**Kick-off: small benchtop CNC mill for the repair workshop**

We service laboratory and field instruments and build our own test gear. Replacement circuit boards, small gears and aluminium panels now go out to a subcontractor and take two weeks. The repair bench needs its own three-axis CNC mill. We will build one this year.

What it has to do:
- Cut over at least 110 mm across, 125 mm front to back and 80 mm in height, on work of up to 2 kg.
- Take 50 N sideways at the cutter's tip. Finish cuts should be true to 0.1 mm, in steps of 0.02 mm or finer.
- Run 1/8 inch cutters at 15,000 rpm in the ER11 collets (DIN 6499) that we stock.
- Traverse at 20 mm/s in the plane and 10 mm/s in height, and find its own zero after switching on.

Where it lives:
- Bench space is 460 mm wide, 620 mm deep and 420 mm high, with everything at the ends of its travel.
- One person carries it to the bench, so 15 kg at most.
- The room is dry, but humidity moves between 45 and 65 % over the year. Nobody should have to readjust the guides for that.
- Power comes from our stock of 12 V, 20 A computer supplies, with 180 W continuous at most.

Safety and care:
- One switch takes the power off the drives, and nothing restarts by itself after a stop or a power cut.
- The tool must not sink when the power goes, and the operator must be able to back it off by hand.
- Chips must stay off the guides.

Material and bought parts may cost 800 euros; our own hours are not counted. Our instrument fitters build it in the general workshop. They cannot weld, and there is no money for tooling that serves one machine.

---

**What the brief asks of the structure**

The governing load is 50 N sideways at the cutter's tip. The lifted mass is about 3.6 kg (estimated), or 35 N, so the height axis must move about 85 N while cutting. Everything else follows from travel, 15 kg, 800 euros and a humid summer.

**1. The table moves front to back, and the whole gantry rises**

The usual layout puts a height slide on the cross carriage. A second rail, block and plate would add at least 22 mm between the spindle and the cross rails, where there are now 28 mm, and the carriage would carry another motor. Instead, the cross axis sits in a gantry that rises between four corner posts. The price is two lifting screws that must turn together.

**2. A pine box frame**

Welding is out. The frame holds about 10 litres of timber, or 5 kg at 0.5 kg/l. The same faces in 15 mm aluminium plate would weigh 10.6 kg and take the machine from 13 to nearly 19 kg. Pine is also cheap, and fitters can saw and dowel it. The box is 280 x 371 x 345 mm.

**3. Letting the timber move without play**

The front and rear posts are 94 and 89 mm deep across the grain. At 0.2 % per point of moisture and three points of change, that is up to 183 x 0.006 = 1.1 mm between the front and rear guides. Four rigid guides would bind or rattle.
- The two rear rails, with two MGN12C blocks each, locate the gantry. Their screws clamp 27 mm aluminium bushes bonded into the beam, so no timber shrinks under a screw head.
- Each front rail has one block on a 1 mm spring steel leaf, 24 mm wide. Over 58 mm its stiffness is 12 x 190,000 x 2 / 58³ = 23 N/mm. It gives way front to back and stays stiff sideways.
- The lifting nuts sit on steel plates on top of the rear beam, so the beam's height can change without loosening them.

**4. One motor lifts both sides**

Two lifting motors would cost another motor and driver, and steps lost on one side would rack the gantry. One NEMA 23 stepper drives both screws through a 788 mm GT2 belt and three equal 64-tooth pulleys. One belt tooth is 2/64 = 0.03 mm of lift, fine enough for levelling. The motor hangs shaft up inside the frame. Above the belt it would reach 367 + 56 = 423 mm, over the 420 mm limit. Its plate slides in slots to tension the belt.

**5. Tr8x2 screws on every axis**

- Resolution: 2 mm / 200 steps = 0.01 mm.
- Force: 0.3 N m gives 2π x 0.3 x 0.33 / 0.002 = 311 N up to 10 mm/s. At 20 mm/s the motor gives about 0.18 N m, or 187 N, against 50 N of cutting.
- Holding: 33 % efficiency is under 50 %, so the screws lock themselves and need no brake. A belt drive would let the gantry sink.

Each screw runs in two 608 bearings in a turned cup. Two collars draw them against its rib; on the cross screw a hand hub replaces the outer collar. That hub and the open pulleys on top let the operator back the tool off by hand.

**6. Guide lengths set the travel**

The table's blocks reach 347.7 mm from the front at the end of travel, and their 300 mm rails end at 348. The cross blocks reach 101.9 mm from centre on rails that end at 102.5. This gives 140 and 122 mm of travel. Under 50 N at the tip, 94 mm below the cross rails' middle, each cross block carries about 50 x 94 / 44 / 2 + 12.5 = 66 N. Steel pins stop each axis 2 mm beyond its range. Two plates stop the sinking gantry with the cutter 1 mm above the table.

**7. A separate spindle shaft**

A collet on the motor's own 5 mm shaft would have only (5 / 9.9)⁴ = 1/15 of the bending stiffness of a 9.9 mm one. So a 42CrMo4 shaft of that size, with an ER11 seat, runs in the carriage. A 6900 bearing is fixed near the nose; a 698, 79 mm higher, slides under a wave spring. Bending between the bearings moves the tip 50 x 47² x 79 / (3 x 205,000 x 471) = 0.03 mm. A 35 mm outrunner drives it through a jaw coupling. The top rails are scooped out so that this motor can rise between them at both ends of the cross travel.

**8. Power, stop and leads**

The spindle takes 0.05 / 0.0068 = 7.4 A and the controller about 3 A, together 125 W. A self-holding relay feeds the steppers and the spindle driver's gates. The stop switch drops it, and only the start button draws it in again. Three Hall switches give the zero. The spindle's leads pass a clamp beside the lifting motor and hang in a 200 mm loop; the cross motor's lead hangs outside the left posts.

**9. Chips**

Card aprons cover the table's rails ahead of and behind the table. The rear one is 154 mm long: with the table at its front end it reaches 348 mm from the front, where the rails end. One of 95 mm would leave the last 59 mm bare. A film curtain slopes in from the posts on each side, the right one a mirror image of the left; a single one would leave the table's other side open. All are taped on and peel off for cleaning.

**Making one machine**

- Timber: sawn, then rebated, recessed or routed where needed, and drilled.
- Plates: laser cut from flat outlines, with countersinks and threads added afterwards.
- Table, nut block, carriage and hub: milled. Both spindle bearing seats are bored from the nose in one set-up.
- Cups, collars, bushes, pillars and shaft: turned.
- Pulleys, motor mounts, pads, clamps and spacers: printed in PETG, so no tooling is needed.
- Bought: rails, screws with anti-backlash nuts, bearings, couplings, motors, belt, collet and electronic modules.

**Assembly and service**

1. Dowel the lower rails to the rear sill and set the front sill against them; fit the table's rails and run on the blocks.
2. Add the posts with their rails, then the front and rear boards.
3. Fit the table, its screw and its motor.
4. Build the spindle into the carriage and the gantry round it. Lower the gantry in from above and tighten the leaves' screws.
5. Screw on the top rails with twelve screws. Turn the lifting screws down into their nuts and level the gantry.
6. Fit the motor plate, pulleys and belt, then boards, leads, aprons and curtains.

For service, unplug the gantry's motor leads, part its home switch's lead from the shared plug, open the leads' clamps and unscrew the controller, which is fixed partly to the left top rail. Take off the belt, the pulleys, the lifting screws' outer collars, the motor's plate and the top rails. The gantry then comes out upward with the lifting screws in their nuts.

**Check against the brief**

- Travel 110 x 125 x 80 mm: met, 122 x 140 x 90 mm.
- 2 kg of work and 50 N at the tip: the drives give at least 187 N against 50 N, and a cross block carries 66 N against a static rating of about 3.9 kN; stiffness is to be tested.
- True to 0.1 mm: to be tested. At the full 50 N the cutter bends 50 x 16³ / (3 x 200,000 x 5) = 0.07 mm even without its flutes, and the shaft adds 0.03 mm. That uses up the limit, so finish cuts must be light.
- Steps of 0.02 mm: met, 0.01 mm.
- 15,000 rpm, ER11, 1/8 inch: collet and shank met; speed under load to be tested.
- 20 and 10 mm/s: enough force by calculation; to be tested.
- Own zero: provided on all three axes.
- Bench space: met, about 413 x 614 x 378 mm, with the aprons and the raised spindle at their ends.
- 15 kg: met by estimate, 13 kg, which leaves 2 kg for the missing covers, button and relay.
- Humidity: not met at the table, otherwise to be tested over a year. The leaves take the gantry's 1.1 mm, but the table's rails have none. The 40 mm of timber between each of them and its posts can move 40 x 0.006 = 0.24 mm. The distance between the rails then changes by 2 x 0.24 = 0.48 mm, far more than the blocks' play, so the table will bind. The blocks on one of its rails need a mount that gives by that much, and sideways only; its stiffness has to be worked out, and its height, as any lift of the table comes off the 10 mm of spare height travel. The rear posts' feet shift too: the rear sill holds only the lower rails' inner edges, so each foot moves 64 x 0.006 = 0.38 mm sideways, while the rear board holds the posts above. The rear lifting rails then lean and can bind the gantry low down. The rear sill must reach from post to post, as the front one does, with the lower rails ending against it.
- 180 W continuous: met by calculation at the spindle's rated load, 125 W, but not yet ensured under overload. Spindle peaks reach about 212 W, within the supply's 20 A, but only the driver's temperature ends them. Its software must bring the limit down from 14.7 to 12 A after a few seconds.
- No restart: met in the circuit. Stop: not met. The steppers lose their supply, but the spindle driver loses only its gate supply and its power stage stays live. The switch is a small slide switch, not an emergency stop button. Such a button, latching, must replace it, and a second relay, 30 A at 12 V DC and worked by the first, must cut the spindle driver's supply. Where the button and this relay sit, and how their leads run, has to be worked out.
- No sinking: met by calculation, at 33 % screw efficiency against the limit of 50 %; the acetal lifting nuts, once greased, are to be tested with the power off. Backing off by hand: met.
- Chips off the guides: not met at the cross and lifting rails, which have only their blocks' wipers. They need film covers, and whether these fit in the 12 and 10 mm of spare travel has to be worked out. The table's rails lie under the aprons over the whole travel, with a curtain on each side.
- 800 euros: not costed; a priced parts list has to be drawn up before release. The pine frame, the single lifting motor and the printed parts serve it.

The belt, pulleys and boards are open, so fingers and metal chips must be kept away. A fixed cover must close off the belt and pulleys, with a knob outside it to turn the lifting screws by hand, and a vented box the boards; their cooling then has to be tested. The belt cover's shape has to be worked out, as the spindle motor rises inside the belt's loop.

Trade-off still open: without encoders, lost steps go unseen until the next homing. Homing before each finish cut would correct them; whether the Hall switches repeat closely enough for that has to be tested.

Open points, not yet in the model that follows and all holding up release: the stop, the covers over belt and boards, the table's sideways float, the longer rear sill, the spindle's current limit, the parts' price and the film covers on the cross and lifting rails.

design.py (build123d, millimetres) builds the pieces and their assembly, and ends with product, the parts list, where each made piece names the folder of its shop programs. Its other words: bodies: what moves as one, the first standing still; joins: how the copies of a body hold; joints: a tree, each at 0 in the pose drawn; couples: gears, screws, belts and cables; cables: drawn only; order: each copy with the way it comes from, and how far; show: about six seconds of the product at work; yearly: how many are made in a year; spec: the ratings, loads, sizes and flows of such a product; drives: what moves each axis; tools: tool points with their payload; unit: two parts of one bought reducer or screw. Part 1 of 4:

FILE: design.py
"""Benchtop three-axis CNC mill in a pine frame: the table runs in Y, the gantry rises in Z, the spindle crosses in X."""

import math
from collections import namedtuple

from build123d import *


# ---- Frame
TIMBER_T, TIMBER_W, EDGE_R = 38, 89, 1
WIDTH, DEPTH, HEIGHT = 280, 371, 345
HALF = WIDTH / 2
INNER = HALF - TIMBER_T
POST_H = HEIGHT - TIMBER_T
BOARD_Z = POST_H - TIMBER_W
FRONT_POST_W, REAR_POST_Y = 94, DEPTH - TIMBER_W
REAR_BOARD_Y = DEPTH - TIMBER_T
TOP_INNER = HALF - TIMBER_W
SCOOP = [(TOP_INNER, 100), (100, 152), (100, 208), (TOP_INNER, 256)]  # room for the spindle motor at both ends of X
SCOOP_R = 12
FLOOR_GAP = 2
LOWER_W = 64  # width of the lower rails
LOWER_TOP = FLOOR_GAP + TIMBER_T
LOWER_INNER = INNER - LOWER_W
SILL_TOP = 64
DOWEL_D, DOWEL_L = 8, 40  # glued dowels in the frame's joints

# ---- MGN12 profile rails and blocks
RAIL_W, RAIL_H, RAIL_PITCH, RAIL_WEB = 12, 8, 25, 3.5
SHORT_RAIL, LONG_RAIL = 205, 300  # lengths
BLOCK_W, BLOCK_TOP, BLOCK_GAP, BLOCK_ACROSS, BLOCK_THREAD = 27, 13, 3, 20, 3.5
BLOCK_C, BLOCK_H = (21.7, 15), (32.4, 20)  # steel length and hole pitch of MGN12C and MGN12H
BLOCK_CAP, BLOCK_SEAL, SEAL_SCREWS = 5, 1.5, [(-9.5, 7), (9.5, 7)]

# ---- Tr8x2 lead screws, each in a pair of 608 bearings
SCREW_D, SCREW_ROOT, LEAD = 7.95, 6, 2
SCREW_FLAT, SCREW_FLAT_L = 2.8, 9  # drives each Z screw from its pulley
NUT_FLANGE_D, NUT_FLANGE_T, NUT_BODY_D, NUT_CIRCLE, NUT_HOLE = 22, 3.5, 10.2, 16, 10.5
NUT_NOSE, Z_NUT_H, SCREW_WAY = 10, 12, 9
SCREW_BEARING = (8, 12.5, 22, 7)  # 608: bore, inner ring, outside, width
CUP_D, CUP_HOLE, CUP_FLANGE_D, CUP_FLANGE_T, CUP_RIB_D, CUP_RIB_T = 27.6, 28, 32, 1.5, 19, 3  # bearing cup
CUP_FLOOR = CUP_FLANGE_T - 2 * SCREW_BEARING[3] - CUP_RIB_T
CUP_RECESS = 32.5  # in timber the cup's flange lies flush, and the cup is bonded
PAD_W, PAD_T, PAD_PITCH, PAD_HOLE = 36, 3, 28, 19.5
COLLAR_D, COLLAR_T, NOSE_D, COLLAR_NOSE, MOTOR_COLLAR_NOSE = 22, 7.5, 12, 4, 1
COLLAR_TOP = COLLAR_NOSE + COLLAR_T
SET_SCREW_L, COUPLING_SET_L = 6, 5
DIAL_D, X_DIAL_D, DIAL_T, TICK_W, TICK_DEPTH = 72, 54, 0.5, 0.3, 0.3
DIAL_TICKS, X_DIAL_TICKS = 100, 50  # 0.02 and 0.04 mm a tick
LEAD_IN = 0.4
STOP_D, STOP_L, STOP_HOLE, STOP_GAP = 8, 40, 8.1, 2  # steel pins, and two plates under the gantry, stop each axis this far beyond its range

# ---- NEMA 23 steppers
MOTOR_W, MOTOR_L, MOTOR_PITCH, MOTOR_PILOT, MOTOR_FLANGE, MOTOR_CAP = 56.4, 56, 47.14, 38.1, 5, 11
MOTOR_SHAFT_D, MOTOR_SHAFT_L, MOTOR_FLAT = 6.35, 21, 2.6
MOTOR_COLLAR_BORE = MOTOR_SHAFT_D + 0.03
MOUNT_W, MOUNT_H, MOUNT_T, MOUNT_PILLAR_D, DAMPER_T = 57, 42, 5, 10, 8
MOTOR_OFF = MOUNT_H + DAMPER_T
COUPLING_D, COUPLING_L, COUPLING_OFF, COUPLING_SCREW = 19, 25, 13, 4  # beam couplings
SCREW_START = COUPLING_OFF + 12

# ---- Z axis
Z_RANGE = (-59, 31)
Z_RAIL_X, Z_RAIL_TOP = 116, 306
STRIP_W, STRIP_T, STRIP_OFF = 32, 2, 3
GANTRY_Z, BEAM_H = 222, 80
BEAM_TOP = GANTRY_Z + BEAM_H / 2
GANTRY_FRONT = FRONT_POST_W + STRIP_T + BLOCK_TOP
GANTRY_REAR = REAR_POST_Y - STRIP_T - BLOCK_TOP
GANTRY_Y = (GANTRY_FRONT + GANTRY_REAR) / 2
BEAM_FACE = GANTRY_REAR - TIMBER_T
BEAM_HALF, SIDE_T = 132, 3
SIDE_X = BEAM_HALF + SIDE_T
Z_BLOCK_SPREAD, WASHER_T = 27, 0.5
BUSH_BORE, BUSH_D, BUSH_L, BUSH_HOLE = 3.4, 6, 27, 6.2  # bonded in the rear beam, so that the blocks' screws clamp metal only
LEAF_W, LEAF_T, LEAF_FROM, LEAF_ROOT, LEAF_TO = 24, 1, 10, 48, 130  # each front block floats in y on a leaf, as the timber swells and shrinks
LEAF_SCREW_X, LEAF_SLOT = (18, 38), (5, 3.2)
LEAF_POCKET_W, LEAF_POCKET_R, LEAF_FLOAT, LEAF_HEAD_D, LEAF_HEAD_DEPTH = 40, 10.5, 2, 8, 2.5
NUT_PLATE_W, NUT_PLATE_T, NUT_PLATE_TAIL = 24, 3, 44  # carries a Z nut on the rear beam's top
NUT_PLATE_FIXINGS = [(x, y) for x in (19, 38) for y in (-6, 6)]
Z_STOP_X, Z_STOP_Y = 64, BEAM_FACE + 26
LOWER_STOP_T, LOWER_STOP_HOLES = 6, [(18, -20), (65, -20)]  # from the rear post's front face and the stop's top
LOWER_STOP_OUTLINE = [(-28, 0), (-28, -10), (0, -32), (75, -32), (75, -8), (-17, -8), (-17, 0)]
SIDE_SCREW_PITCH, SIDE_SCREW_ROW = 22, 33
Z_SCREW_Y = GANTRY_REAR - TIMBER_T / 2
Z_SCREW_END, Z_SCREW_L = 55, 310
Z_MOTOR_Y = 68
Z_PLATE_W, Z_PLATE_FRONT, Z_PLATE_REAR, Z_PLATE_T = 164, 30, 38, 2
Z_PLATE_SLOTS = [(x, y) for x in (-70, 70) for y in (-18, 30)]
Z_SLOT_L, Z_SLOT_W, Z_SLOT_OFF = 10, 4, -1  # 4 back to lift the belt over the flanges, 2 forward to tension it
PULLEY_TEETH, BELT_PITCH, BELT_W, BELT_T = 64, 2, 6, 1.2  # GT2
PULLEY_D = PULLEY_TEETH * BELT_PITCH / math.pi - 0.5
PULLEY_H, PULLEY_TOP_D, PULLEY_TOP_T, PULLEY_LOW_D, PULLEY_LOW_T = 10.5, 47, 1.3, 44, 2.2
PULLEY_SCREW_Z, PULLEY_SCREW_L, PULLEY_NUT_R, PULLEY_PLAY, PULLEY_TURN = 5.7, 12, 7, 0.1, 200
POINTER_D, POINTER_H, POINTER_X, POINTER_REACH = 13, 7, 55, 18

# ---- X axis and spindle
X_NOW, X_HALF = 8, 61  # the carriage's place and half its travel
X_SCREW_Y, X_SCREW_OUT = 179, 30
X_SCREW_L = 2 * SIDE_X + SCREW_START + X_SCREW_OUT
BACKING_T, BACKING_H = 3, 69
X_RAIL_SPREAD, X_BLOCK_SPREAD = 22, 23.5
RETAINER_W, RETAINER_T, RETAINER_PITCH, RETAINER_GAP = 48, 5, 32, 0.25
HUB_NOSE, HUB_EAR_T, HUB_BOSS_T, HUB_SPAN, HUB_EAR_W, HUB_FILLET, HUB_TURN = 4.5, 7, 11, 50, 11, 3.5, 38
HUB_EAR_HOLE, HUB_DOG_D, HUB_DOG_R, HUB_DOG_H = 19, 3.5, 8, 2.5
SPINDLE_Y = 198
CARRIAGE_W, CARRIAGE_H, CARRIAGE_T, BOSS_W, BOSS_FRONT = 72, 74, 9, 25, 31
CARRIAGE_BACK = BEAM_FACE - BACKING_T - BLOCK_TOP - SPINDLE_Y
NOSE_DROP, NOSE_FILLET = 13, 10.5  # the boss reaches down to hold the nose bearing close to the collet
STAND_HOLES = [(0, -25), (-23.5, 10.5), (23.5, 10.5)]
STAND_OUTLINE = [(-29, 16), (-29, 5), (-7, -30), (-7, -42), (7, -42), (7, -30), (29, 5), (29, 16)]
TIE_Y, TIE_WAIST, TIE_W, TIE_T = -35, 10.6, 2.5, 1
GUARD_BORE, GUARD_WALL, GUARD_PLAY, GUARD_SLOT = 18, 2, 0.6, 4
STAND_T, STAND_BORE, PILLAR_D, PILLAR_BORE, PILLAR_L = 3, 15, 7, 3.2, 27
SPIGOT_D, SPIGOT_L, SPIGOT_HOLE = 4.95, 2.5, 5  # the pillars' ends centre the motor on the spindle
NOSE_BEARING, SPINDLE_BEARING = (10, 13.8, 22, 6), (8, 11.5, 19, 6)  # the 6900 is fixed, the 698 above it slides under a wave spring
CAP_SIZE, CAP_T, CAP_HOLE, CAP_PITCH, CAP_GAP = (29, 34), 3, 16, (19, 24), 0.1
WAVE_BORE, WAVE_D, WAVE_H = 14.3, 18.8, 1.6
UPPER_BEARING_Z = NOSE_DROP + CARRIAGE_H - WAVE_H - SPINDLE_BEARING[3]  # heights on the spindle count from its shoulder
SPACER_D, SPINDLE_WASHER_T = 12, 1.6
ER_MOUTH, ER_ANGLE, ER_BORE, ER_DEPTH, ER_FACE, ER_THREAD, FINE_PITCH = 11, 8, 7, 20, -25, 14, 0.75  # ER11 to DIN 6499, nut M14 x 0.75
HEAD_D, HEAD_FLATS, HEAD_Z, NECK_D, NECK_L = 19, 17, -12, 13.5, 4
SHANK_D, SHANK_Z, JOURNAL_Z, TAIL_THREAD, STUB_D, STUB_Z, SHAFT_TOP = 9.9, (7, 78), 85, 6, 4.98, 91, 98
RELIEF_W, RELIEF_DEPTH = 1.5, 0.55
JAW_BORE, JAW_D, JAW_L, JAW_HUB, JAW_SET_L = 5, 14, 22, 7, 4  # jaw coupling
OUTRUNNER_D, OUTRUNNER_L, OUTRUNNER_CIRCLE, OUTRUNNER_SHAFT_L, OUTRUNNER_FLAT = 35, 30, 25, 11, 2
ADAPTER_D, ADAPTER_L, STUD_D, STUD_L = 20, 19, 12, 9
CUTTER_D, CUTTER_L, CUTTER_OUT = 3.175, 38, 44  # 1/8 inch shank in an ER11 collet

# ---- Y axis
TABLE_Y, Y_HALF = 202, 70
Y_NOW = TABLE_Y - SPINDLE_Y
TABLE_W, TABLE_D, TABLE_T, TABLE_R, TABLE_COUNTERBORE = 190, 148, 13, 2, 4
TABLE_Z = LOWER_TOP + BLOCK_TOP
TABLE_TOP = TABLE_Z + TABLE_T
TABLE_GRID, TABLE_GRID_COUNT, TABLE_GRID_REACH = 20, (8, 6), 80  # M5 clamping holes; the corners over the blocks have none
Y_RAIL_X, Y_BLOCK_SPREAD = 62, 57
Y_SCREW_Z, Y_SCREW_L = 34, 320
Y_STOP, FRONT_STOP_X, FRONT_STOP_Z, REAR_STOP_X, REAR_STOP_OUT = Y_HALF + TABLE_D / 2 + STOP_GAP, 40, 54, 86, 22  # the pins meet the table's edges
NUT_BLOCK_W, NUT_BLOCK_D, NUT_BLOCK_H, NUT_BLOCK_PITCH = 50, 20, 33, 36
BLANK, SPOIL_T = (80, 50, 3), 4  # the work and the board under it
STRAP_W, STRAP_T, STRAP_NOSE, STRAP_TAIL, STRAP_SLOT, STRAP_JACK, JACK_L = 16, 6, 11, 33, (-2, 16, 5.5), 27, 16  # from the screw that draws it down

# ---- Chip sheets and tape
SHEET_T = 0.3
APRON_W, FRONT_APRON_L, REAR_APRON_L, APRON_LAP = 201, 188, 154, 8
CURTAIN_TOP, CURTAIN_BAND, CURTAIN_SLOPE, CURTAIN_ANGLE, CURTAIN_R = 160, 12, 93, 35, 5
CURTAIN_Y, CURTAIN_TOE_Y = (48, 345), 27
CURTAIN_WINDOW = (104, 272, 31)  # the gantry sinks through it: from, to, length down the slope
CURTAIN_NOTCH = (SPINDLE_Y - 20, SPINDLE_Y + 20, 41)  # the spindle's way at the curtain's end of X: from, to, start down the slope
CURTAIN_FLARE = 25  # the notch's corners are cut back, so that the work lifts the skirt
LONG_TAPE, SHORT_TAPE, WIDE_TAPE, SHEET_TAPE, TAPE_SCRAP = (12, 58), (24, 22), (38, 64), (24, 16), (9, 7)

# ---- Boards: size, mounting holes and the places of the large parts, from the board's middle
PCB_T, PCB_R, CONTROLLER_HOLE, BOARD_HOLE, WIRE_HOLE = 1.6, 2, 3.2, 2.4, 2.15
CONTROLLER_SIZE, CONTROLLER_AT, CONTROLLER_OFF = (100, 80), (-89, 301), 5
CONTROLLER_HOLES = [(-42, -35), (42, -35), (-29, 35), (19, 35)]
STEP_MODULES = [(u, -17) for u in (-6, 13, 32)]
STEP_CAPACITORS = [(u, -1.5) for u, v in STEP_MODULES]
MOTOR_SOCKETS = [(u - 1, -34) for u, v in STEP_MODULES]
NANO_AT, RELAY_AT, TERMINAL_AT = (14, 15), (-25, -14), (44.6, -15)
FAN_SOCKET_AT, HOME_SOCKET_AT, PANEL_SOCKET_AT, LINK_SOCKET_AT = (-24, -34), (-44, 10), (-5, 33), (35, 33)
PROBE_PADS_AT, MODULE_H = (45, -26), 11
STEP_CHIP, STEP_CHIP_X, HEAT_SINK_W, HEAT_SINK_H = (5, 5, 0.9), -2, 9, 5
DRIVER_SIZE, DRIVER_AT, DRIVER_OFF = (34, 60), (85, 276), 8
DRIVER_HOLES = [(u, v) for v in (26, -26) for u in (-11, 11)]
PHASE_PADS = [(u, 26.4) for u in (-5.2, 0, 5.2)]
SUPPLY_PADS = [(13.8, 4.2), (13.8, -1.4)]
BULK_CAPACITORS = [(u, 10.5) for u in (-13.8, 13.8)]
BULK_D, BULK_L = 8, 14
SPEED_SOCKET_AT, HALL_PADS_AT = (6.5, -6.5), (0, -27)
SWITCH_BOARD_SIZE, SWITCH_BOARD_AT, SWITCH_BOARD_OFF = (46, 19), (97, 10.5), 2
SWITCH_BOARD_HOLES = [(-19, 5.5), (0, 5.5)]
STOP_SWITCH_AT, FILTER_AT, DIP_AT, PANEL_PADS_AT = (-12, -4.5), (1.5, -4.5), (15, -2.5), (-9.5, 5.5)
SPEED_BOARD_SIZE, SPEED_BOARD_AT, SPEED_BOARD_OFF = (26, 38), (114, 43), 5
SPEED_BOARD_HOLES = [(-9, -15), (-9, 15)]
POT_AT, POT_LUGS, POT_LUG_HOLE, SPEED_PLUG_AT = (4, -8), 9.6, 1.8, (7, 12)
BUTTON_X, HOLD_BUTTON_Y, START_BUTTON_Y = 133, 27, 40
FAN_W, FAN_T, FAN_PITCH, FAN_AT = 45, 10, 37, (-81, -9.5)
CLAMP_L, CLAMP_W, CLAMP_H, CLAMP_T, CLAMP_PITCH, CLAMP_WINDOW = 32, 11, 9, 2, 21, 14
CLAMP_PAD_T, HEAVY_LEAD_D, FUSE_SIZE, SMALL_FUSE_SIZE, RESISTOR_SIZE = 3.4, 2.8, (6, 20), (4.5, 14), (3, 9)
MOTOR_LEAD_D, PHASE_PLUG_L, HALL_PLUG_L, RED_SLEEVE_L = 3.6, 20, 14, 18
SENSOR_L, SENSOR_W, SENSOR_T, SENSOR_PITCH = 26, 10, 5, 14  # Hall home switches

# ---- Places. A place's z axis points to the side from which its screw or part goes in.
FROM_TOP, FROM_BELOW = Rot(0, 0, 0), Rot(180, 0, 0)
FROM_FRONT, FROM_REAR = Rot(90, 0, 0), Rot(0, 0, 180) * Rot(90, 0, 0)
FROM_RIGHT, FROM_LEFT = Rot(0, 0, 90) * Rot(90, 0, 0), Rot(0, 0, -90) * Rot(90, 0, 0)
QUARTER, RADIAL = Rot(0, 0, 90), Rot(0, 90, 0)
SIDES = (1, -1)
LOW, HIGH = (Align.CENTER, Align.CENTER, Align.MIN), (Align.CENTER, Align.CENTER, Align.MAX)


def square(across, along=None):
    """The four corners of a hole pattern."""
    return [(i * across / 2, j * (along or across) / 2) for i in SIDES for j in SIDES]


def spread(places, points, z=0):
    """The points of a pattern on each of the places, z above it."""
    return [place * Pos(x, y, z) for place in places for x, y in points]


def raised(places, z):
    return [place * Pos(0, 0, z) for place in places]


def radial(places, r, z):
    """Set screws whose tops lie r out along each place's x axis."""
    return [place * Pos(r, 0, z) * RADIAL for place in places]


def toward(start, end):
    """A place whose z axis runs from one point to the other."""
    return Plane(start, z_dir=Vector(end) - Vector(start)).location


def rail_holes(length):
    count = int(length // RAIL_PITCH)
    return [((k - (count - 1) / 2) * RAIL_PITCH, 0) for k in range(count)]


def block_holes(kind):
    return square(kind[1], BLOCK_ACROSS)


def block_ends(blocks, offset):
    return [block * Rot(0, 0, turn) * Pos(offset, 0, 0) for block in blocks for turn in (0, 180)]


ORIGIN = [Pos(0, 0, 0)]
FRONT_POST = {s: Pos(s * (HALF - TIMBER_T / 2), 0, 0) for s in SIDES}
REAR_POST = {s: Pos(s * (HALF - TIMBER_T / 2), REAR_POST_Y, 0) for s in SIDES}
TOP_RAIL = {s: Pos(s * (HALF - TIMBER_W / 2), 0, POST_H) for s in SIDES}
LOWER_RAIL = {s: Pos(s * (INNER - LOWER_W / 2), TIMBER_T, FLOOR_GAP) for s in SIDES}
FRONT_BOARD, REAR_BOARD = (Pos(0, y + TIMBER_T / 2, BOARD_Z) for y in (0, REAR_BOARD_Y))
FRONT_SILL, REAR_SILL = (Pos(0, y, FLOOR_GAP) for y in (TIMBER_T / 2, DEPTH - TIMBER_T / 2))
FRONT_BEAM, REAR_BEAM = (Pos(0, y + TIMBER_T / 2, BEAM_TOP - BEAM_H) for y in (GANTRY_FRONT + LEAF_T, BEAM_FACE))
OUTSIDE = {1: FROM_RIGHT, -1: FROM_LEFT}

DOWEL_Z = FLOOR_GAP + TIMBER_T / 2
REAR_SILL_DOWELS = {s: [Pos(s * LOWER_INNER, DEPTH - y, DOWEL_Z) * OUTSIDE[s] for y in (10, 28)] for s in SIDES}
FRONT_SILL_DOWELS = {s: [Pos(s * INNER, TIMBER_T / 2, z) * OUTSIDE[s] for z in (18, 48)] for s in SIDES}
FRONT_RAIL_DOWELS = {s: [Pos(s * INNER, y, DOWEL_Z) * OUTSIDE[s] for y in (56, 78)] for s in SIDES}
REAR_RAIL_DOWELS = {s: [Pos(s * INNER, REAR_POST_Y + y, DOWEL_Z) * OUTSIDE[s] for y in (20, 52)] for s in SIDES}
FRONT_BOARD_DOWELS = {s: [FRONT_POST[s] * Pos(0, TIMBER_T, BOARD_Z + z) * FROM_FRONT for z in (16, 52)] for s in SIDES}
REAR_BOARD_DOWELS = {s: [FRONT_POST[s] * Pos(0, REAR_BOARD_Y, BOARD_Z + z) * FROM_REAR for z in (16, 52)] for s in SIDES}
DOWEL_JOINTS = [REAR_SILL_DOWELS, FRONT_SILL_DOWELS, FRONT_RAIL_DOWELS, REAR_RAIL_DOWELS, FRONT_BOARD_DOWELS, REAR_BOARD_DOWELS]
DOWELS = [place for joint in DOWEL_JOINTS for s in SIDES for place in joint[s]]

TOP_SCREW_X, TOP_SCREW_IN = 128, 66
FRONT_BOARD_SCREWS = {s: [Pos(s * TOP_SCREW_X, 12, HEIGHT), Pos(s * TOP_SCREW_IN, 19, HEIGHT)] for s in SIDES}
REAR_BOARD_SCREWS = {s: [Pos(s * TOP_SCREW_X, DEPTH - 12, HEIGHT), Pos(s * TOP_SCREW_IN, DEPTH - 19, HEIGHT)] for s in SIDES}
FRONT_POST_SCREWS = {s: [Pos(s * TOP_SCREW_X, 76, HEIGHT)] for s in SIDES}
REAR_POST_SCREWS = {s: [Pos(s * TOP_SCREW_X, REAR_POST_Y + 20, HEIGHT)] for s in SIDES}
TOP_WASHERS = {s: FRONT_BOARD_SCREWS[s] + FRONT_POST_SCREWS[s] for s in SIDES}
SUNK_SCREWS = {s: REAR_POST_SCREWS[s] + REAR_BOARD_SCREWS[s] for s in SIDES}  # flush at the rear

Z_RAIL_Z = Z_RAIL_TOP - SHORT_RAIL / 2
FRONT_Z_RAIL = {s: Pos(s * Z_RAIL_X, FRONT_POST_W + STRIP_T, Z_RAIL_Z) * FROM_REAR * Rot(0, 0, s * 90) for s in SIDES}
REAR_Z_RAIL = {s: Pos(s * Z_RAIL_X, REAR_POST_Y - STRIP_T, Z_RAIL_Z) * FROM_FRONT * Rot(0, 0, -s * 90) for s in SIDES}
Z_RAILS = [*FRONT_Z_RAIL.values(), *REAR_Z_RAIL.values()]
FRONT_Z_BLOCKS = [Pos(0, 0, GANTRY_Z - Z_RAIL_Z) * rail for rail in FRONT_Z_RAIL.values()]
REAR_Z_BLOCKS = [Pos(0, 0, GANTRY_Z + k * Z_BLOCK_SPREAD - Z_RAIL_Z) * rail for rail in REAR_Z_RAIL.values() for k in SIDES]
Z_BLOCKS = FRONT_Z_BLOCKS + REAR_Z_BLOCKS
X_RAILS = [Pos(0, BEAM_FACE - BACKING_T, GANTRY_Z + k * X_RAIL_SPREAD) * FROM_FRONT for k in SIDES]
X_BLOCKS = spread(X_RAILS, [(X_NOW + k * X_BLOCK_SPREAD, 0) for k in SIDES])
Y_RAIL = {s: Pos(s * Y_RAIL_X, SPINDLE_Y, LOWER_TOP) * QUARTER for s in SIDES}
Y_BLOCKS = spread(Y_RAIL.values(), [(Y_NOW + k * Y_BLOCK_SPREAD, 0) for k in SIDES])
Z_RAIL_SCREWS = spread(Z_RAILS, rail_holes(SHORT_RAIL), RAIL_WEB)
X_RAIL_SCREWS = spread(X_RAILS, rail_holes(SHORT_RAIL), RAIL_WEB)
Y_RAIL_SCREWS = spread(Y_RAIL.values(), rail_holes(LONG_RAIL), RAIL_WEB)
BUSHES = spread(REAR_Z_BLOCKS, block_holes(BLOCK_C), BLOCK_TOP)
Z_BLOCK_SCREWS = raised(BUSHES, BUSH_L)
LEAVES = [Pos(0, GANTRY_FRONT, GANTRY_Z) * FROM_REAR * Rot(0, 0, turn) for turn in (180, 0)]
LEAF_BLOCK_SCREWS = spread(FRONT_Z_BLOCKS, block_holes(BLOCK_C), BLOCK_TOP + LEAF_T)
LEAF_SCREWS = [place * FROM_BELOW for place in spread(LEAVES, [(x, 0) for x in LEAF_SCREW_X])]
X_BLOCK_SCREWS = spread(X_BLOCKS, block_holes(BLOCK_C), BLOCK_TOP + CARRIAGE_T)
Y_BLOCK_SCREWS = spread(Y_BLOCKS, block_holes(BLOCK_H), BLOCK_TOP + TABLE_T - TABLE_COUNTERBORE)
BACKING = Pos(0, BEAM_FACE, BEAM_TOP - BEAM_H + BACKING_H / 2) * FROM_FRONT
BACKING_SCREWS = [Pos(x, BEAM_FACE - BACKING_T, GANTRY_Z) * FROM_FRONT for x in (-45, 45)]

# Each stop pin's place on its timber, and how far it stands out
Stop = namedtuple("Stop", "place out")
Y_FRONT_STOPS = [Stop(Pos(s * FRONT_STOP_X, TIMBER_T, FRONT_STOP_Z) * FROM_REAR, SPINDLE_Y - Y_STOP - TIMBER_T) for s in SIDES]
Y_REAR_STOP = {s: Stop(Pos(s * REAR_STOP_X, SPINDLE_Y + Y_STOP + STOP_D / 2, LOWER_TOP), REAR_STOP_OUT) for s in SIDES}
X_STOPS = [Stop(Pos(s * (X_HALF + CARRIAGE_W / 2 + STOP_GAP + STOP_D / 2), BEAM_FACE, GANTRY_Z) * FROM_FRONT, STOP_L / 2) for s in SIDES]
Z_STOPS = [Stop(Pos(s * Z_STOP_X, Z_STOP_Y, BEAM_TOP), POST_H - BEAM_TOP - Z_RANGE[1] - STOP_GAP) for s in SIDES]
STOPS = [*Y_FRONT_STOPS, *Y_REAR_STOP.values(), *X_STOPS, *Z_STOPS]
LOWER_STOP_Z = BEAM_TOP - BEAM_H + Z_RANGE[0] - STOP_GAP  # the rear beam lands here with the cutter 1 above the table
LOWER_STOPS = [Pos(s * (INNER - LOWER_STOP_T / 2) - LOWER_STOP_T / 2, REAR_POST_Y, LOWER_STOP_Z) * FROM_RIGHT for s in SIDES]
LOWER_STOP_SCREWS = {s: [Pos(s * (INNER - LOWER_STOP_T), REAR_POST_Y + y, LOWER_STOP_Z + z) * OUTSIDE[-s] for y, z in LOWER_STOP_HOLES] for s in SIDES}

SIDE_PLATE = {s: Pos(s * BEAM_HALF, GANTRY_Y, GANTRY_Z) * OUTSIDE[s] for s in SIDES}
FRONT_SIDE_SCREWS = {s: spread([Pos(s * SIDE_X, GANTRY_FRONT + TIMBER_T / 2, GANTRY_Z) * OUTSIDE[s]], [(i * SIDE_SCREW_PITCH / 2, j * SIDE_SCREW_ROW) for i in SIDES for j in (-1, 0, 1)]) for s in SIDES}
REAR_SIDE_SCREWS = {s: spread([Pos(s * SIDE_X, Z_SCREW_Y, GANTRY_Z) * OUTSIDE[s]], square(SIDE_SCREW_PITCH, 2 * Z_BLOCK_SPREAD)) for s in SIDES}
SIDE_SCREWS = [place for s in SIDES for place in FRONT_SIDE_SCREWS[s] + REAR_SIDE_SCREWS[s]]

Z_CUP = {s: Pos(s * Z_RAIL_X, Z_SCREW_Y, HEIGHT) for s in SIDES}
X_CUP = Pos(SIDE_X, X_SCREW_Y, GANTRY_Z) * FROM_RIGHT
Y_CUP = Pos(0, 0, Y_SCREW_Z) * FROM_FRONT
PADS = [Z_CUP[1], Z_CUP[-1], Y_CUP]
CUPS = raised(PADS, -CUP_FLANGE_T) + [X_CUP]
PAD_SCREWS = spread(PADS, square(PAD_PITCH), PAD_T)
RETAINER_SCREWS = spread([X_CUP], square(RETAINER_PITCH), RETAINER_T)
SCREW_BEARINGS = [cup * Pos(0, 0, z) for cup in CUPS for z in (CUP_FLOOR, CUP_FLANGE_T - SCREW_BEARING[3])]
COLLARS = [cup * Pos(0, 0, CUP_FLOOR) * FROM_BELOW for cup in CUPS] + PADS
HUB = X_CUP * Pos(0, 0, CUP_FLANGE_T) * Rot(0, 0, HUB_TURN)
HUB_SET_SCREW = radial([HUB * QUARTER], SCREW_D / 2 + SET_SCREW_L, HUB_NOSE + HUB_BOSS_T / 2)
Z_MOTOR = Pos(0, Z_MOTOR_Y, HEIGHT)
Z_ROTOR = Z_MOTOR * Rot(0, 0, PULLEY_TURN)
MOTOR_COLLAR = Z_ROTOR * Pos(0, 0, COLLAR_TOP - COLLAR_T - MOTOR_COLLAR_NOSE)
DIALS = raised([*Z_CUP.values(), Z_MOTOR], COLLAR_TOP - COLLAR_T - DIAL_T)
PULLEYS = [place * Pos(0, 0, COLLAR_TOP) * Rot(0, 0, PULLEY_TURN) for place in (*Z_CUP.values(), Z_MOTOR)]
PULLEY_SCREWS = radial(PULLEYS[:2], SCREW_FLAT + PULLEY_SCREW_L, PULLEY_SCREW_Z) + radial(PULLEYS[2:], MOTOR_FLAT + PULLEY_SCREW_L, PULLEY_SCREW_Z)
Z_SCREWS = raised(PULLEYS[:2], Z_SCREW_END - HEIGHT - COLLAR_TOP)
Z_PLATE_WASHERS = spread([Z_MOTOR], Z_PLATE_SLOTS, Z_PLATE_T)
Z_MOTOR_SCREWS = spread([Z_MOTOR], square(MOTOR_PITCH), Z_PLATE_T)
Z_MOTOR_WASHERS = spread([Z_MOTOR * FROM_BELOW], square(MOTOR_PITCH), MOTOR_FLANGE)
MOUNTS = [Y_CUP, Pos(-SIDE_X, X_SCREW_Y, GANTRY_Z) * FROM_LEFT]
MOTORS = [mount * Pos(0, 0, MOTOR_OFF) * FROM_BELOW for mount in MOUNTS] + [Z_MOTOR]
Y_MOTOR_BOLTS, X_MOTOR_BOLTS = (spread([mount], square(MOTOR_PITCH), MOTOR_OFF + MOTOR_FLANGE) for mount in MOUNTS)
MOTOR_WASHERS = spread([MOUNTS[0] * FROM_BELOW], square(MOTOR_PITCH), TIMBER_T) + spread([MOUNTS[1] * FROM_BELOW], square(MOTOR_PITCH), SIDE_T)
COUPLINGS = raised(MOUNTS, COUPLING_OFF)

TABLE = Pos(0, TABLE_Y, TABLE_Z)
NUT_BLOCK = Pos(0, TABLE_Y, TABLE_Z - NUT_BLOCK_H)
NUT_BLOCK_SCREWS = spread([TABLE], [(k * NUT_BLOCK_PITCH / 2, 0) for k in SIDES], TABLE_T - TABLE_COUNTERBORE - 1)
STRAPS = [TABLE * Rot(0, 0, turn) * Pos(TABLE_GRID / 2, 1.5 * TABLE_GRID, TABLE_T + SPOIL_T + BLANK[2]) * QUARTER for turn in (0, 180)]
JACK_SCREWS = spread(STRAPS, [(STRAP_JACK, 0)], JACK_L - SPOIL_T - BLANK[2])
CARRIAGE = Pos(X_NOW, SPINDLE_Y, GANTRY_Z - CARRIAGE_H / 2)
Y_NUT = Pos(0, TABLE_Y - NUT_BLOCK_D / 2, Y_SCREW_Z) * FROM_FRONT
X_NUT = Pos(X_NOW - BOSS_W / 2, X_SCREW_Y, GANTRY_Z) * FROM_LEFT
NUT_PLATES = [Pos(s * Z_RAIL_X, Z_SCREW_Y, BEAM_TOP) * Rot(0, 0, 90 + 90 * s) for s in SIDES]
NUT_PLATE_SCREWS = spread(NUT_PLATES, NUT_PLATE_FIXINGS, NUT_PLATE_T)
Z_NUTS = [plate * Pos(0, 0, NUT_PLATE_T) * Rot(0, 0, 45) for plate in NUT_PLATES]
Z_NUT_HOLES = square(NUT_CIRCLE * math.sqrt(0.5))
Z_NUT_SCREWS = spread(NUT_PLATES, Z_NUT_HOLES, NUT_PLATE_T + NUT_FLANGE_T)
NUT_PAIR = [(0, k * NUT_CIRCLE / 2) for k in SIDES]
Y_NUT_SCREWS, X_NUT_SCREWS = (spread([nut * FROM_BELOW], NUT_PAIR, depth) for nut, depth in ((Y_NUT, NUT_BLOCK_D), (X_NUT, BOSS_W)))
CHUCK = CARRIAGE * Pos(0, 0, -NOSE_DROP)
UPPER_BEARING = CHUCK * Pos(0, 0, UPPER_BEARING_Z)
SPINDLE_WASHER = UPPER_BEARING * Pos(0, 0, SPINDLE_BEARING[3])
BEARING_CAPS = [CHUCK * FROM_BELOW, CARRIAGE * Pos(0, 0, CARRIAGE_H)]
CAP_SCREWS = spread(BEARING_CAPS, square(*CAP_PITCH), CAP_T)
SPINDLE_COUPLING = CHUCK * Pos(0, 0, STUB_Z)
JAW_SCREW_Z = (JAW_HUB / 2, JAW_L - JAW_HUB / 2)
SPINDLE_SET_SCREWS = [place for z in JAW_SCREW_Z for place in radial([SPINDLE_COUPLING], OUTRUNNER_FLAT + JAW_SET_L, z)]
PILLARS = spread([CARRIAGE], STAND_HOLES, CARRIAGE_H)
STAND = CARRIAGE * Pos(0, 0, CARRIAGE_H + PILLAR_L)
OUTRUNNER = STAND * Pos(0, 0, STAND_T)
OUTRUNNER_HOLES = square(OUTRUNNER_CIRCLE * math.sqrt(0.5))
OUTRUNNER_SCREWS = [place * FROM_BELOW for place in spread([STAND], OUTRUNNER_HOLES)]
COLLAR_SCREWS = radial(COLLARS, SCREW_D / 2 + SET_SCREW_L, COLLAR_NOSE + COLLAR_T / 2) + radial([MOTOR_COLLAR], MOTOR_SHAFT_D / 2 + SET_SCREW_L, MOTOR_COLLAR_NOSE + COLLAR_T / 2) + HUB_SET_SCREW
COUPLING_SCREWS = [place * Pos(r + COUPLING_SET_L, 0, z) * RADIAL for place in COUPLINGS for r, z in ((SCREW_D / 2, COUPLING_SCREW), (MOTOR_FLAT, COUPLING_L - COUPLING_SCREW))]

CONTROLLER_BASE, DRIVER_BASE = (Pos(x, 0, z) * FROM_FRONT for x, z in (CONTROLLER_AT, DRIVER_AT))
SWITCH_BOARD_BASE, SPEED_BOARD_BASE = (Pos(x, y, HEIGHT) for x, y in (SWITCH_BOARD_AT, SPEED_BOARD_AT))
CONTROLLER, DRIVER = CONTROLLER_BASE * Pos(0, 0, CONTROLLER_OFF), DRIVER_BASE * Pos(0, 0, DRIVER_OFF)
SWITCH_BOARD, SPEED_BOARD = SWITCH_BOARD_BASE * Pos(0, 0, SWITCH_BOARD_OFF), SPEED_BOARD_BASE * Pos(0, 0, SPEED_BOARD_OFF)
CONTROLLER_FEET, DRIVER_FEET = spread([CONTROLLER_BASE], CONTROLLER_HOLES), spread([DRIVER_BASE], DRIVER_HOLES)
SWITCH_BOARD_FEET, SPEED_BOARD_FEET = spread([SWITCH_BOARD_BASE], SWITCH_BOARD_HOLES), spread([SPEED_BOARD_BASE], SPEED_BOARD_HOLES)
SMALL_BOARD_SCREWS = raised(SWITCH_BOARD_FEET, SWITCH_BOARD_OFF + PCB_T) + raised(SPEED_BOARD_FEET, SPEED_BOARD_OFF + PCB_T)
FAN = Pos(*FAN_AT, HEIGHT)
FAN_FEET = spread([FAN], [(k * FAN_PITCH / 2, FAN_PITCH / 2) for k in SIDES])
CLAMPS = [Pos(HALF, 17, 271) * FROM_RIGHT * QUARTER, Pos(-121, 0, 170) * FROM_FRONT,
          Pos(-HALF, 66, 285) * FROM_LEFT * QUARTER, Pos(-TOP_INNER, 82, 326) * FROM_RIGHT * QUARTER]  # the last two, for the home switches' and the spindle's leads
CLAMP_HOLES = [(k * CLAMP_PITCH / 2, 0) for k in SIDES]
CLAMP_FEET = spread(CLAMPS, CLAMP_HOLES)
SENSOR_HOLES = [(k * SENSOR_PITCH / 2, 0) for k in SIDES]
Z_HOME_X, Z_HOME_Y, Y_HOME_Z = -109, FRONT_BEAM.position.Y, 28
# Y, Z and X: at the end of its range each magnet stands pole on, 5 or 6 from the flat face of its switch's tip
SENSORS = [Pos(-LOWER_INNER, SPINDLE_Y - Y_HALF - SENSOR_L / 2, Y_HOME_Z) * FROM_RIGHT, Pos(Z_HOME_X + 1 - SENSOR_L / 2, Z_HOME_Y, POST_H) * FROM_BELOW,
           Pos(-X_HALF - SENSOR_L / 2, BEAM_FACE - BACKING_T, GANTRY_Z) * FROM_FRONT]
SENSOR_FEET = spread(SENSORS, SENSOR_HOLES)
PLATE_WAY = Pos(-SIDE_X, 221, GANTRY_Z - 10) * FROM_LEFT  # for the X home switch's lead
GROMMET_BORE, GROMMET_HOLE, GROMMET_D, GROMMET_LIP = 2, 5, 7, 1
SILL_WAY = Pos(5 - LOWER_INNER, 0, 26) * FROM_FRONT  # for the Y home switch's lead
MAGNETS = [Pos(-NUT_BLOCK_W / 2, TABLE_Y, Y_HOME_Z) * FROM_LEFT, Pos(Z_HOME_X, Z_HOME_Y, BEAM_TOP), Pos(X_NOW, SPINDLE_Y + CARRIAGE_BACK, GANTRY_Z) * FROM_REAR]
MOTOR_TIE = MOUNTS[1] * Pos(-MOTOR_PITCH / 2, -MOTOR_PITCH / 2, 22)
PHASE_PLUG, HALL_PLUG = (Pos(-46, y, z) * FROM_REAR * QUARTER for y, z in ((42, 322), (45, 336)))
WHITE_PLUGS = [Pos(154, 27, 136) * Rot(0, 0, 115), Pos(150, 59, 126) * Rot(0, 0, 55)]
BLACK_PLUG = Pos(164, 36, 160) * Rot(0, 0, 30)
SPLICE = Pos(HALF, 48, 240) * FROM_RIGHT
LEAD_PLUGS = [Pos(x, -3.5, z) for x, z in ((-119, 179), (-132, 184))]
LEAD_PLUG_L, PROBE_PLUG = 14, Pos(-35, -20, 250) * Rot(0, -22, 0)
WIRE_TIE = Pos(24, -13, 324) * FROM_RIGHT
FUSE, SUPPLY_SLEEVE = Pos(103, -3.5, 286.5) * Rot(0, 94, 0), Pos(104, -3.5, 280.5) * Rot(0, 96, 0)
SMALL_FUSE, RESISTOR = toward((149, 50, 253.5), (148, 37, 258)), toward((145, 61.5, 277), (145, 59, 286))
RED_SLEEVES = [toward((144, 90, 246), (144, 82, 229)), toward((107, -3, 320), (110.5, -3, 338))]
SPEED_LEAD_D, SPEED_LEAD_SPREAD = 1, Vector(0, 2.1, -2)
SPEED_LEAD_JOINTS = [(Vector(146, 78, 339), Vector(146, 75, 328)), (Vector(146, 55, 312), Vector(146, 44, 306))]
SLEEVES = [Plane(start + SPEED_LEAD_SPREAD * SPEED_LEAD_D * k, z_dir=end - start).location for start, end in SPEED_LEAD_JOINTS for k in (-1, 0, 1)]
FRONT_APRON = Pos(0, TABLE_Y - TABLE_D / 2 + APRON_LAP - FRONT_APRON_L / 2, TABLE_TOP)
REAR_APRON = Pos(0, TABLE_Y + TABLE_D / 2 - APRON_LAP + REAR_APRON_L / 2, TABLE_TOP)
CURTAIN = Pos(-INNER, 0, CURTAIN_TOP)
RIGHT_CURTAIN = Pos(INNER, 0, CURTAIN_TOP)
LONG_TAPES = [Pos(HALF, y, z) * FROM_RIGHT for y, z in ((29, 215), (314, 130))]
SHORT_TAPES = [Pos(HALF, y, z) * FROM_RIGHT for y, z in ((47.5, 206), (310, 270), (309, 222))]
WIDE_TAPES = [Pos(HALF, 44, 136) * FROM_RIGHT]
TAPE_SCRAPS = [Pos(HALF, y, z) * FROM_RIGHT for y, z in ((306, 296), (305, 200), (305, 176), (300, 71), (326, 54), (346, 289))]
SHEET_TAPES = [Pos(-INNER + SHEET_T, y, CURTAIN_TOP + 2) * FROM_RIGHT for y in (68, 302)] + [Pos(76, TABLE_Y + TABLE_D / 2, TABLE_TOP + SHEET_T)] + [Pos(INNER - SHEET_T, y, CURTAIN_TOP + 2) * FROM_LEFT for y in (68, 302)]

# ---- Drilled holes: mouth, diameter, depth, countersink, and the thread's depth if d is tapped
Bore = namedtuple("Bore", "place d depth sink tap")
PITCHES = {3: 0.5, 4: 0.7, 5: 0.8}
PILOTS = {2.2: 1.5, 2.9: 2, 3: 2, 3.5: 2.4, 4: 2.7, 4.2: 2.9}


def bores(places, d, depth, start=0, sink=0, tap=0):
    """Holes that begin start under each place."""
    return [Bore(place * Pos(0, 0, -start), d, depth, sink, tap) for place in places]


def pilots(places, screw, length, start=0):
    """Pilot holes for wood screws of that length whose heads lie start above the wood."""
    return bores(places, PILOTS[screw], length - start + 1, start)


def sockets(places, outer=False):
    """Dowel holes in the piece under the joint's face, or in the one over it."""
    return bores([place * FROM_BELOW if outer else place for place in places], DOWEL_D, DOWEL_L / 2 + 1)


def stop_holes(stops):
    return [hole for stop in stops for hole in bores([stop.place], STOP_HOLE, STOP_L - stop.out)]


def both(table):
    return table[1] + table[-1]


def own(place, holes):
    """The holes as the piece at that place has them."""
    return [hole._replace(place=place.inverse() * hole.place) for hole in holes]


def post_holes(s, front):
    rail, top = (FRONT_Z_RAIL[s], pilots(FRONT_POST_SCREWS[s], 4.2, 69, TIMBER_T)) if front else (REAR_Z_RAIL[s], pilots(REAR_POST_SCREWS[s], 4, 70, TIMBER_T))
    holes = pilots(spread([rail], rail_holes(SHORT_RAIL), RAIL_WEB), 2.9, 19, RAIL_WEB + STRIP_T) + top
    if front:
        holes += sockets(FRONT_SILL_DOWELS[s] + FRONT_RAIL_DOWELS[s], True) + sockets(FRONT_BOARD_DOWELS[s])
        return own(FRONT_POST[s], holes + (pilots(CLAMP_FEET[2:6], 2.9, 25 - CLAMP_H) if s < 0 else []))
    return own(REAR_POST[s], holes + sockets(REAR_RAIL_DOWELS[s], True) + sockets(REAR_BOARD_DOWELS[s]) + pilots(LOWER_STOP_SCREWS[s], 4.2, 32, LOWER_STOP_T))


def top_rail_holes(s):
    holes = bores(TOP_WASHERS[s], 4.5, TIMBER_T) + bores(SUNK_SCREWS[s], 4.2, TIMBER_T, sink=8)
    holes += pilots(spread([Z_CUP[s]], square(PAD_PITCH), PAD_T), 3, 16, PAD_T)
    holes += pilots([place for place in Z_PLATE_WASHERS if s * place.position.X > 0], 3.5, 18.2, Z_PLATE_T)
    if s > 0:
        holes += pilots(SWITCH_BOARD_FEET + SPEED_BOARD_FEET, 2.2, 13)
    else:
        holes += pilots(CONTROLLER_FEET[2:], 2.9, 13) + pilots(FAN_FEET, 2.9, 25 - FAN_T) + pilots(SENSOR_FEET[2:4], 2.9, 19 - SENSOR_T) + pilots(CLAMP_FEET[6:], 2.9, 25 - CLAMP_H)
    return own(TOP_RAIL[s], holes)


def lower_rail_holes(s):
    holes = sockets(FRONT_RAIL_DOWELS[s] + REAR_RAIL_DOWELS[s]) + sockets(REAR_SILL_DOWELS[s], True) + pilots(spread([Y_RAIL[s]], rail_holes(LONG_RAIL), RAIL_WEB), 2.9, 19, RAIL_WEB)
    return own(LOWER_RAIL[s], holes + stop_holes([Y_REAR_STOP[s]]) + (pilots(SENSOR_FEET[:2], 2.9, 19 - SENSOR_T) if s < 0 else []))


def side_plate_holes(s):
    holes = bores(FRONT_SIDE_SCREWS[s] + REAR_SIDE_SCREWS[s], 3.2, SIDE_T, sink=6)
    return own(SIDE_PLATE[s], holes + (bores(RETAINER_SCREWS, 3, SIDE_T, RETAINER_T, tap=SIDE_T) if s > 0 else []))


def collar_holes(nose, bore):
    return bores(radial(ORIGIN, COLLAR_D / 2, nose + COLLAR_T / 2), 4, COLLAR_D / 2, tap=COLLAR_D / 2 - bore / 4)


FRONT_BOARD_HOLES = own(FRONT_BOARD, sockets(both(FRONT_BOARD_DOWELS), True) + pilots(both(FRONT_BOARD_SCREWS), 4.2, 69, TIMBER_T)
                        + pilots(CONTROLLER_FEET[:2], 2.9, 13) + pilots(DRIVER_FEET, 2.2, 13) + pilots(CLAMP_FEET[:2], 2.9, 25 - CLAMP_H))
REAR_BOARD_HOLES = own(REAR_BOARD, sockets(both(REAR_BOARD_DOWELS), True) + pilots(both(REAR_BOARD_SCREWS), 4, 70, TIMBER_T))
FRONT_SILL_HOLES = own(FRONT_SILL, bores([Y_CUP], CUP_HOLE, TIMBER_T) + sockets(both(FRONT_SILL_DOWELS)) + pilots(PAD_SCREWS[8:], 3, 16, PAD_T) + bores(spread([Y_CUP], square(MOTOR_PITCH)), 4.5, TIMBER_T)
                       + stop_holes(Y_FRONT_STOPS) + bores([SILL_WAY], 6, TIMBER_T))
REAR_SILL_HOLES = own(REAR_SILL, sockets(both(REAR_SILL_DOWELS)))
FRONT_BEAM_HOLES = own(FRONT_BEAM, pilots(LEAF_SCREWS, 2.9, 19, LEAF_T) + pilots(both(FRONT_SIDE_SCREWS), 3, 25, SIDE_T))
LEAF_HEAD_HOLES = own(FRONT_BEAM, bores([place * FROM_BELOW for place in LEAF_BLOCK_SCREWS], LEAF_HEAD_D, LEAF_HEAD_DEPTH, LEAF_FLOAT))
REAR_BEAM_HOLES = own(REAR_BEAM, bores(raised(BUSHES, TIMBER_T), BUSH_HOLE, TIMBER_T) + pilots(both(REAR_SIDE_SCREWS), 3, 25, SIDE_T) + bores(NUT_PLATES, SCREW_WAY, BEAM_H)
                      + pilots(NUT_PLATE_SCREWS, 3, 25, NUT_PLATE_T) + pilots(X_RAIL_SCREWS, 2.9, 19, RAIL_WEB + BACKING_T) + pilots(BACKING_SCREWS, 3, 16, BACKING_T)
                      + pilots(SENSOR_FEET[4:], 2.9, 19 - SENSOR_T, BACKING_T) + stop_holes(X_STOPS + Z_STOPS))
NUT_PLATE_HOLES = bores(spread(ORIGIN, NUT_PLATE_FIXINGS, NUT_PLATE_T), 3.2, NUT_PLATE_T, sink=6) + bores(spread(ORIGIN, Z_NUT_HOLES, NUT_PLATE_T), 3, NUT_PLATE_T, tap=NUT_PLATE_T)
LOWER_STOP_DRILLED = bores(spread(ORIGIN, LOWER_STOP_HOLES, LOWER_STOP_T), 4.3, LOWER_STOP_T)
STRAP_HOLES = bores([Pos(STRAP_JACK, 0, STRAP_T)], 5, STRAP_T, tap=STRAP_T)
CAP_SINKS = bores(spread(ORIGIN, square(*CAP_PITCH), CAP_T), 3.4, CAP_T, sink=6.8)
BACKING_HOLES = own(BACKING, bores(BACKING_SCREWS, 3.2, BACKING_T, sink=6))
Z_PLATE_HOLES = own(Z_MOTOR, bores(Z_MOTOR_SCREWS, 3.4, Z_PLATE_T, sink=6.8))
STAND_DRILLED = own(STAND, bores(OUTRUNNER_SCREWS, 3.4, STAND_T, sink=6.8) + bores(spread([STAND], STAND_HOLES, STAND_T), SPIGOT_HOLE, STAND_T))
TABLE_GRID_LINES = [[TABLE_GRID * (k - (count - 1) / 2) for k in range(count)] for count in TABLE_GRID_COUNT]

TABLE_GRID_HOLES = [(x, y) for x in TABLE_GRID_LINES[0] for y in TABLE_GRID_LINES[1] if abs(x) + abs(y) <= TABLE_GRID_REACH]
TABLE_HOLES = own(TABLE, bores(Y_BLOCK_SCREWS, 3.4, TABLE_T, -TABLE_COUNTERBORE) + bores(Y_BLOCK_SCREWS, 6.5, TABLE_COUNTERBORE, -TABLE_COUNTERBORE)
                  + bores(NUT_BLOCK_SCREWS, 4.5, TABLE_T, -TABLE_COUNTERBORE - 1) + bores(NUT_BLOCK_SCREWS, 8, TABLE_COUNTERBORE + 1, -TABLE_COUNTERBORE - 1)
                  + bores(spread([TABLE], TABLE_GRID_HOLES, TABLE_T), 5, TABLE_T, tap=TABLE_T))
NUT_BLOCK_HOLES = own(NUT_BLOCK, bores([Y_NUT], NUT_HOLE, NUT_BLOCK_D) + bores(Y_NUT_SCREWS, 3.2, NUT_BLOCK_D) + bores(NUT_BLOCK_SCREWS, 4, 14, TABLE_T - TABLE_COUNTERBORE - 1, tap=10))
CARRIAGE_HOLES = own(CARRIAGE, bores(X_BLOCK_SCREWS, 3.4, CARRIAGE_T) + bores([X_NUT], NUT_HOLE, BOSS_W) + bores(X_NUT_SCREWS, 3.2, BOSS_W)
                     + bores(PILLARS, 3, 14, tap=11) + bores(PILLARS, SPIGOT_HOLE, SPIGOT_L + 0.5) + bores(CAP_SCREWS[:4], 3, 9, CAP_T + CAP_GAP, tap=6.5) + bores(CAP_SCREWS[4:], 3, 9, CAP_T, tap=6.5))
HUB_EAR_HOLES = bores([Pos(k * HUB_EAR_HOLE, 0, HUB_NOSE + HUB_EAR_T) for k in SIDES], 3, HUB_EAR_T)
HUB_HOLES = own(HUB, bores(HUB_SET_SCREW, 4, COLLAR_D / 2, SCREW_D / 2 + SET_SCREW_L - COLLAR_D / 2, tap=COLLAR_D / 2 - 2))


def drill(holes):
    """Cuts the holes in the part that is being built."""
    kinds = {}
    for hole in holes:
        kinds.setdefault(hole[1:], []).append(hole.place)
    for (d, depth, sink, tap), places in kinds.items():
        with Locations(*places):
            Cylinder(d / 2, tap or depth, align=HIGH, mode=Mode.SUBTRACT)
            if 0 < tap < depth:
                Cylinder((d - PITCHES[d]) / 2, depth, align=HIGH, mode=Mode.SUBTRACT)
            if sink:
                Cone(d / 2, sink / 2, (sink - d) / 2, align=HIGH, mode=Mode.SUBTRACT)


def points_of(place, places):
    """Where the places lie on the face of the piece at that place."""
    return [tuple((place.inverse() * other).position)[:2] for other in places]


def half_section(points):
    """The sketch of a turned piece, from (radius, z) points."""
    with BuildSketch(Plane.XZ) as sketch:
        Polygon(*points, align=None)
    return sketch.sketch


def timber_section(plane, width, height, centre):
    """Planed timber with eased edges."""
    with BuildSketch(plane) as sketch:
        with Locations(centre):
            RectangleRounded(width, height, EDGE_R)
    return sketch.sketch


# ---- Timber
def post(s, front):
    """A corner post, rebated at its top for the cross board."""
    width = FRONT_POST_W if front else TIMBER_W
    with BuildPart() as part:
        extrude(timber_section(Plane.XY, TIMBER_T, width, (0, width / 2)), POST_H)
        with Locations((0, TIMBER_T / 2 + (0 if front else REAR_BOARD_Y - REAR_POST_Y), BOARD_Z)):
            Box(TIMBER_T, TIMBER_T, TIMBER_W, align=LOW, mode=Mode.SUBTRACT)
        drill(post_holes(s, front))
    return part.part


def make_front_right_post():
    return post(1, True)


def make_front_left_post():
    return post(-1, True)


def make_rear_right_post():
    return post(1, False)


def make_rear_left_post():
    return post(-1, False)


def cross_timber(length, height, holes):
    """A member that runs across the frame."""
    with BuildPart() as part:
        extrude(timber_section(Plane.YZ, TIMBER_T, height, (0, height / 2)), length / 2, both=True)
        drill(holes)
    return part.part


def make_front_board():
    return cross_timber(WIDTH, TIMBER_W, FRONT_BOARD_HOLES)


def make_rear_board():
    return cross_timber(WIDTH, TIMBER_W, REAR_BOARD_HOLES)


def make_front_sill():
    with BuildPart() as part:
        add(cross_timber(2 * INNER, SILL_TOP - FLOOR_GAP, FRONT_SILL_HOLES))
        drill(own(FRONT_SILL, bores([Y_CUP], CUP_RECESS, CUP_FLANGE_T)))
    return part.part


def make_rear_sill():  # ties the lower rails together
    return cross_timber(2 * LOWER_INNER, TIMBER_T, REAR_SILL_HOLES)


def leaf_pockets():
    """They leave the leaves room to bend, and run out past the beam's ends."""
    length = BEAM_HALF + LEAF_POCKET_R + 2 - LEAF_ROOT
    with BuildSketch(Plane.XZ.offset(TIMBER_T / 2)) as sketch:
        with Locations(*[(s * (LEAF_ROOT + length / 2), BEAM_H / 2) for s in SIDES]):
            RectangleRounded(length, LEAF_POCKET_W, LEAF_POCKET_R)
    return sketch.sketch


def make_front_beam():
    with BuildPart() as part:
        add(cross_timber(2 * BEAM_HALF, BEAM_H, FRONT_BEAM_HOLES))
        extrude(leaf_pockets(), LEAF_FLOAT, dir=(0, 1, 0), mode=Mode.SUBTRACT)
        drill(LEAF_HEAD_HOLES)
    return part.part


def make_rear_beam():
    return cross_timber(2 * BEAM_HALF, BEAM_H, REAR_BEAM_HOLES)


def scoop_sketch(s):
    """The cut-out in a top rail; its slopes run on past the rail's inner face."""
    (x0, y0), (x1, y1), (x2, y2), (x3, y3) = SCOOP
    corners = [(2 * x0 - x1, 2 * y0 - y1), (x1, y1), (x2, y2), (2 * x3 - x2, 2 * y3 - y2)]
    with BuildSketch() as sketch:
        Polygon(*[(s * x - TOP_RAIL[s].position.X, y) for x, y in corners[::s]], align=None)
        fillet(sketch.vertices().sort_by(Axis.X)[::s][2:], SCOOP_R)
    return sketch.sketch


def top_rail(s):
    with BuildPart() as part:
        extrude(timber_section(Plane.XZ, TIMBER_W, TIMBER_T, (0, TIMBER_T / 2)), -DEPTH)
        extrude(scoop_sketch(s), TIMBER_T, dir=(0, 0, 1), mode=Mode.SUBTRACT)
        drill(own(TOP_RAIL[s], bores([Z_CUP[s]], CUP_HOLE, TIMBER_T) + bores([Z_CUP[s]], CUP_RECESS, CUP_FLANGE_T)) + top_rail_holes(s))
    return part.part


def make_right_top_timber():
    return top_rail(1)


def make_left_top_timber():
    return top_rail(-1)


def lower_rail(s):
    with BuildPart() as part:
        extrude(timber_section(Plane.XZ, LOWER_W, TIMBER_T, (0, TIMBER_T / 2)), TIMBER_T - DEPTH)
        drill(lower_rail_holes(s))
    return part.part


def make_right_lower_timber():
    return lower_rail(1)


def make_left_lower_timber():
    return lower_rail(-1)


# ---- Sheet
def side_plate(s):
    """The right plate carries the X screw's bearing cup, the left one its motor."""
    with BuildPart() as part:
        with BuildSketch():
            RectangleRounded(GANTRY_REAR - GANTRY_FRONT, BEAM_H, 1)
            with Locations(*points_of(SIDE_PLATE[s], [X_CUP])):
                Circle((CUP_HOLE if s > 0 else NOSE_D) / 2, mode=Mode.SUBTRACT)
            if s < 0:
                with Locations(*points_of(SIDE_PLATE[s], X_MOTOR_BOLTS)):
                    Circle(4.5 / 2, mode=Mode.SUBTRACT)
                with Locations(*points_of(SIDE_PLATE[s], [PLATE_WAY])):
                    Circle(GROMMET_HOLE / 2, mode=Mode.SUBTRACT)
        extrude(amount=SIDE_T)
        drill(side_plate_holes(s))
    return part.part


def make_right_side_plate():
    return side_plate(1)


def make_left_side_plate():
    return side_plate(-1)
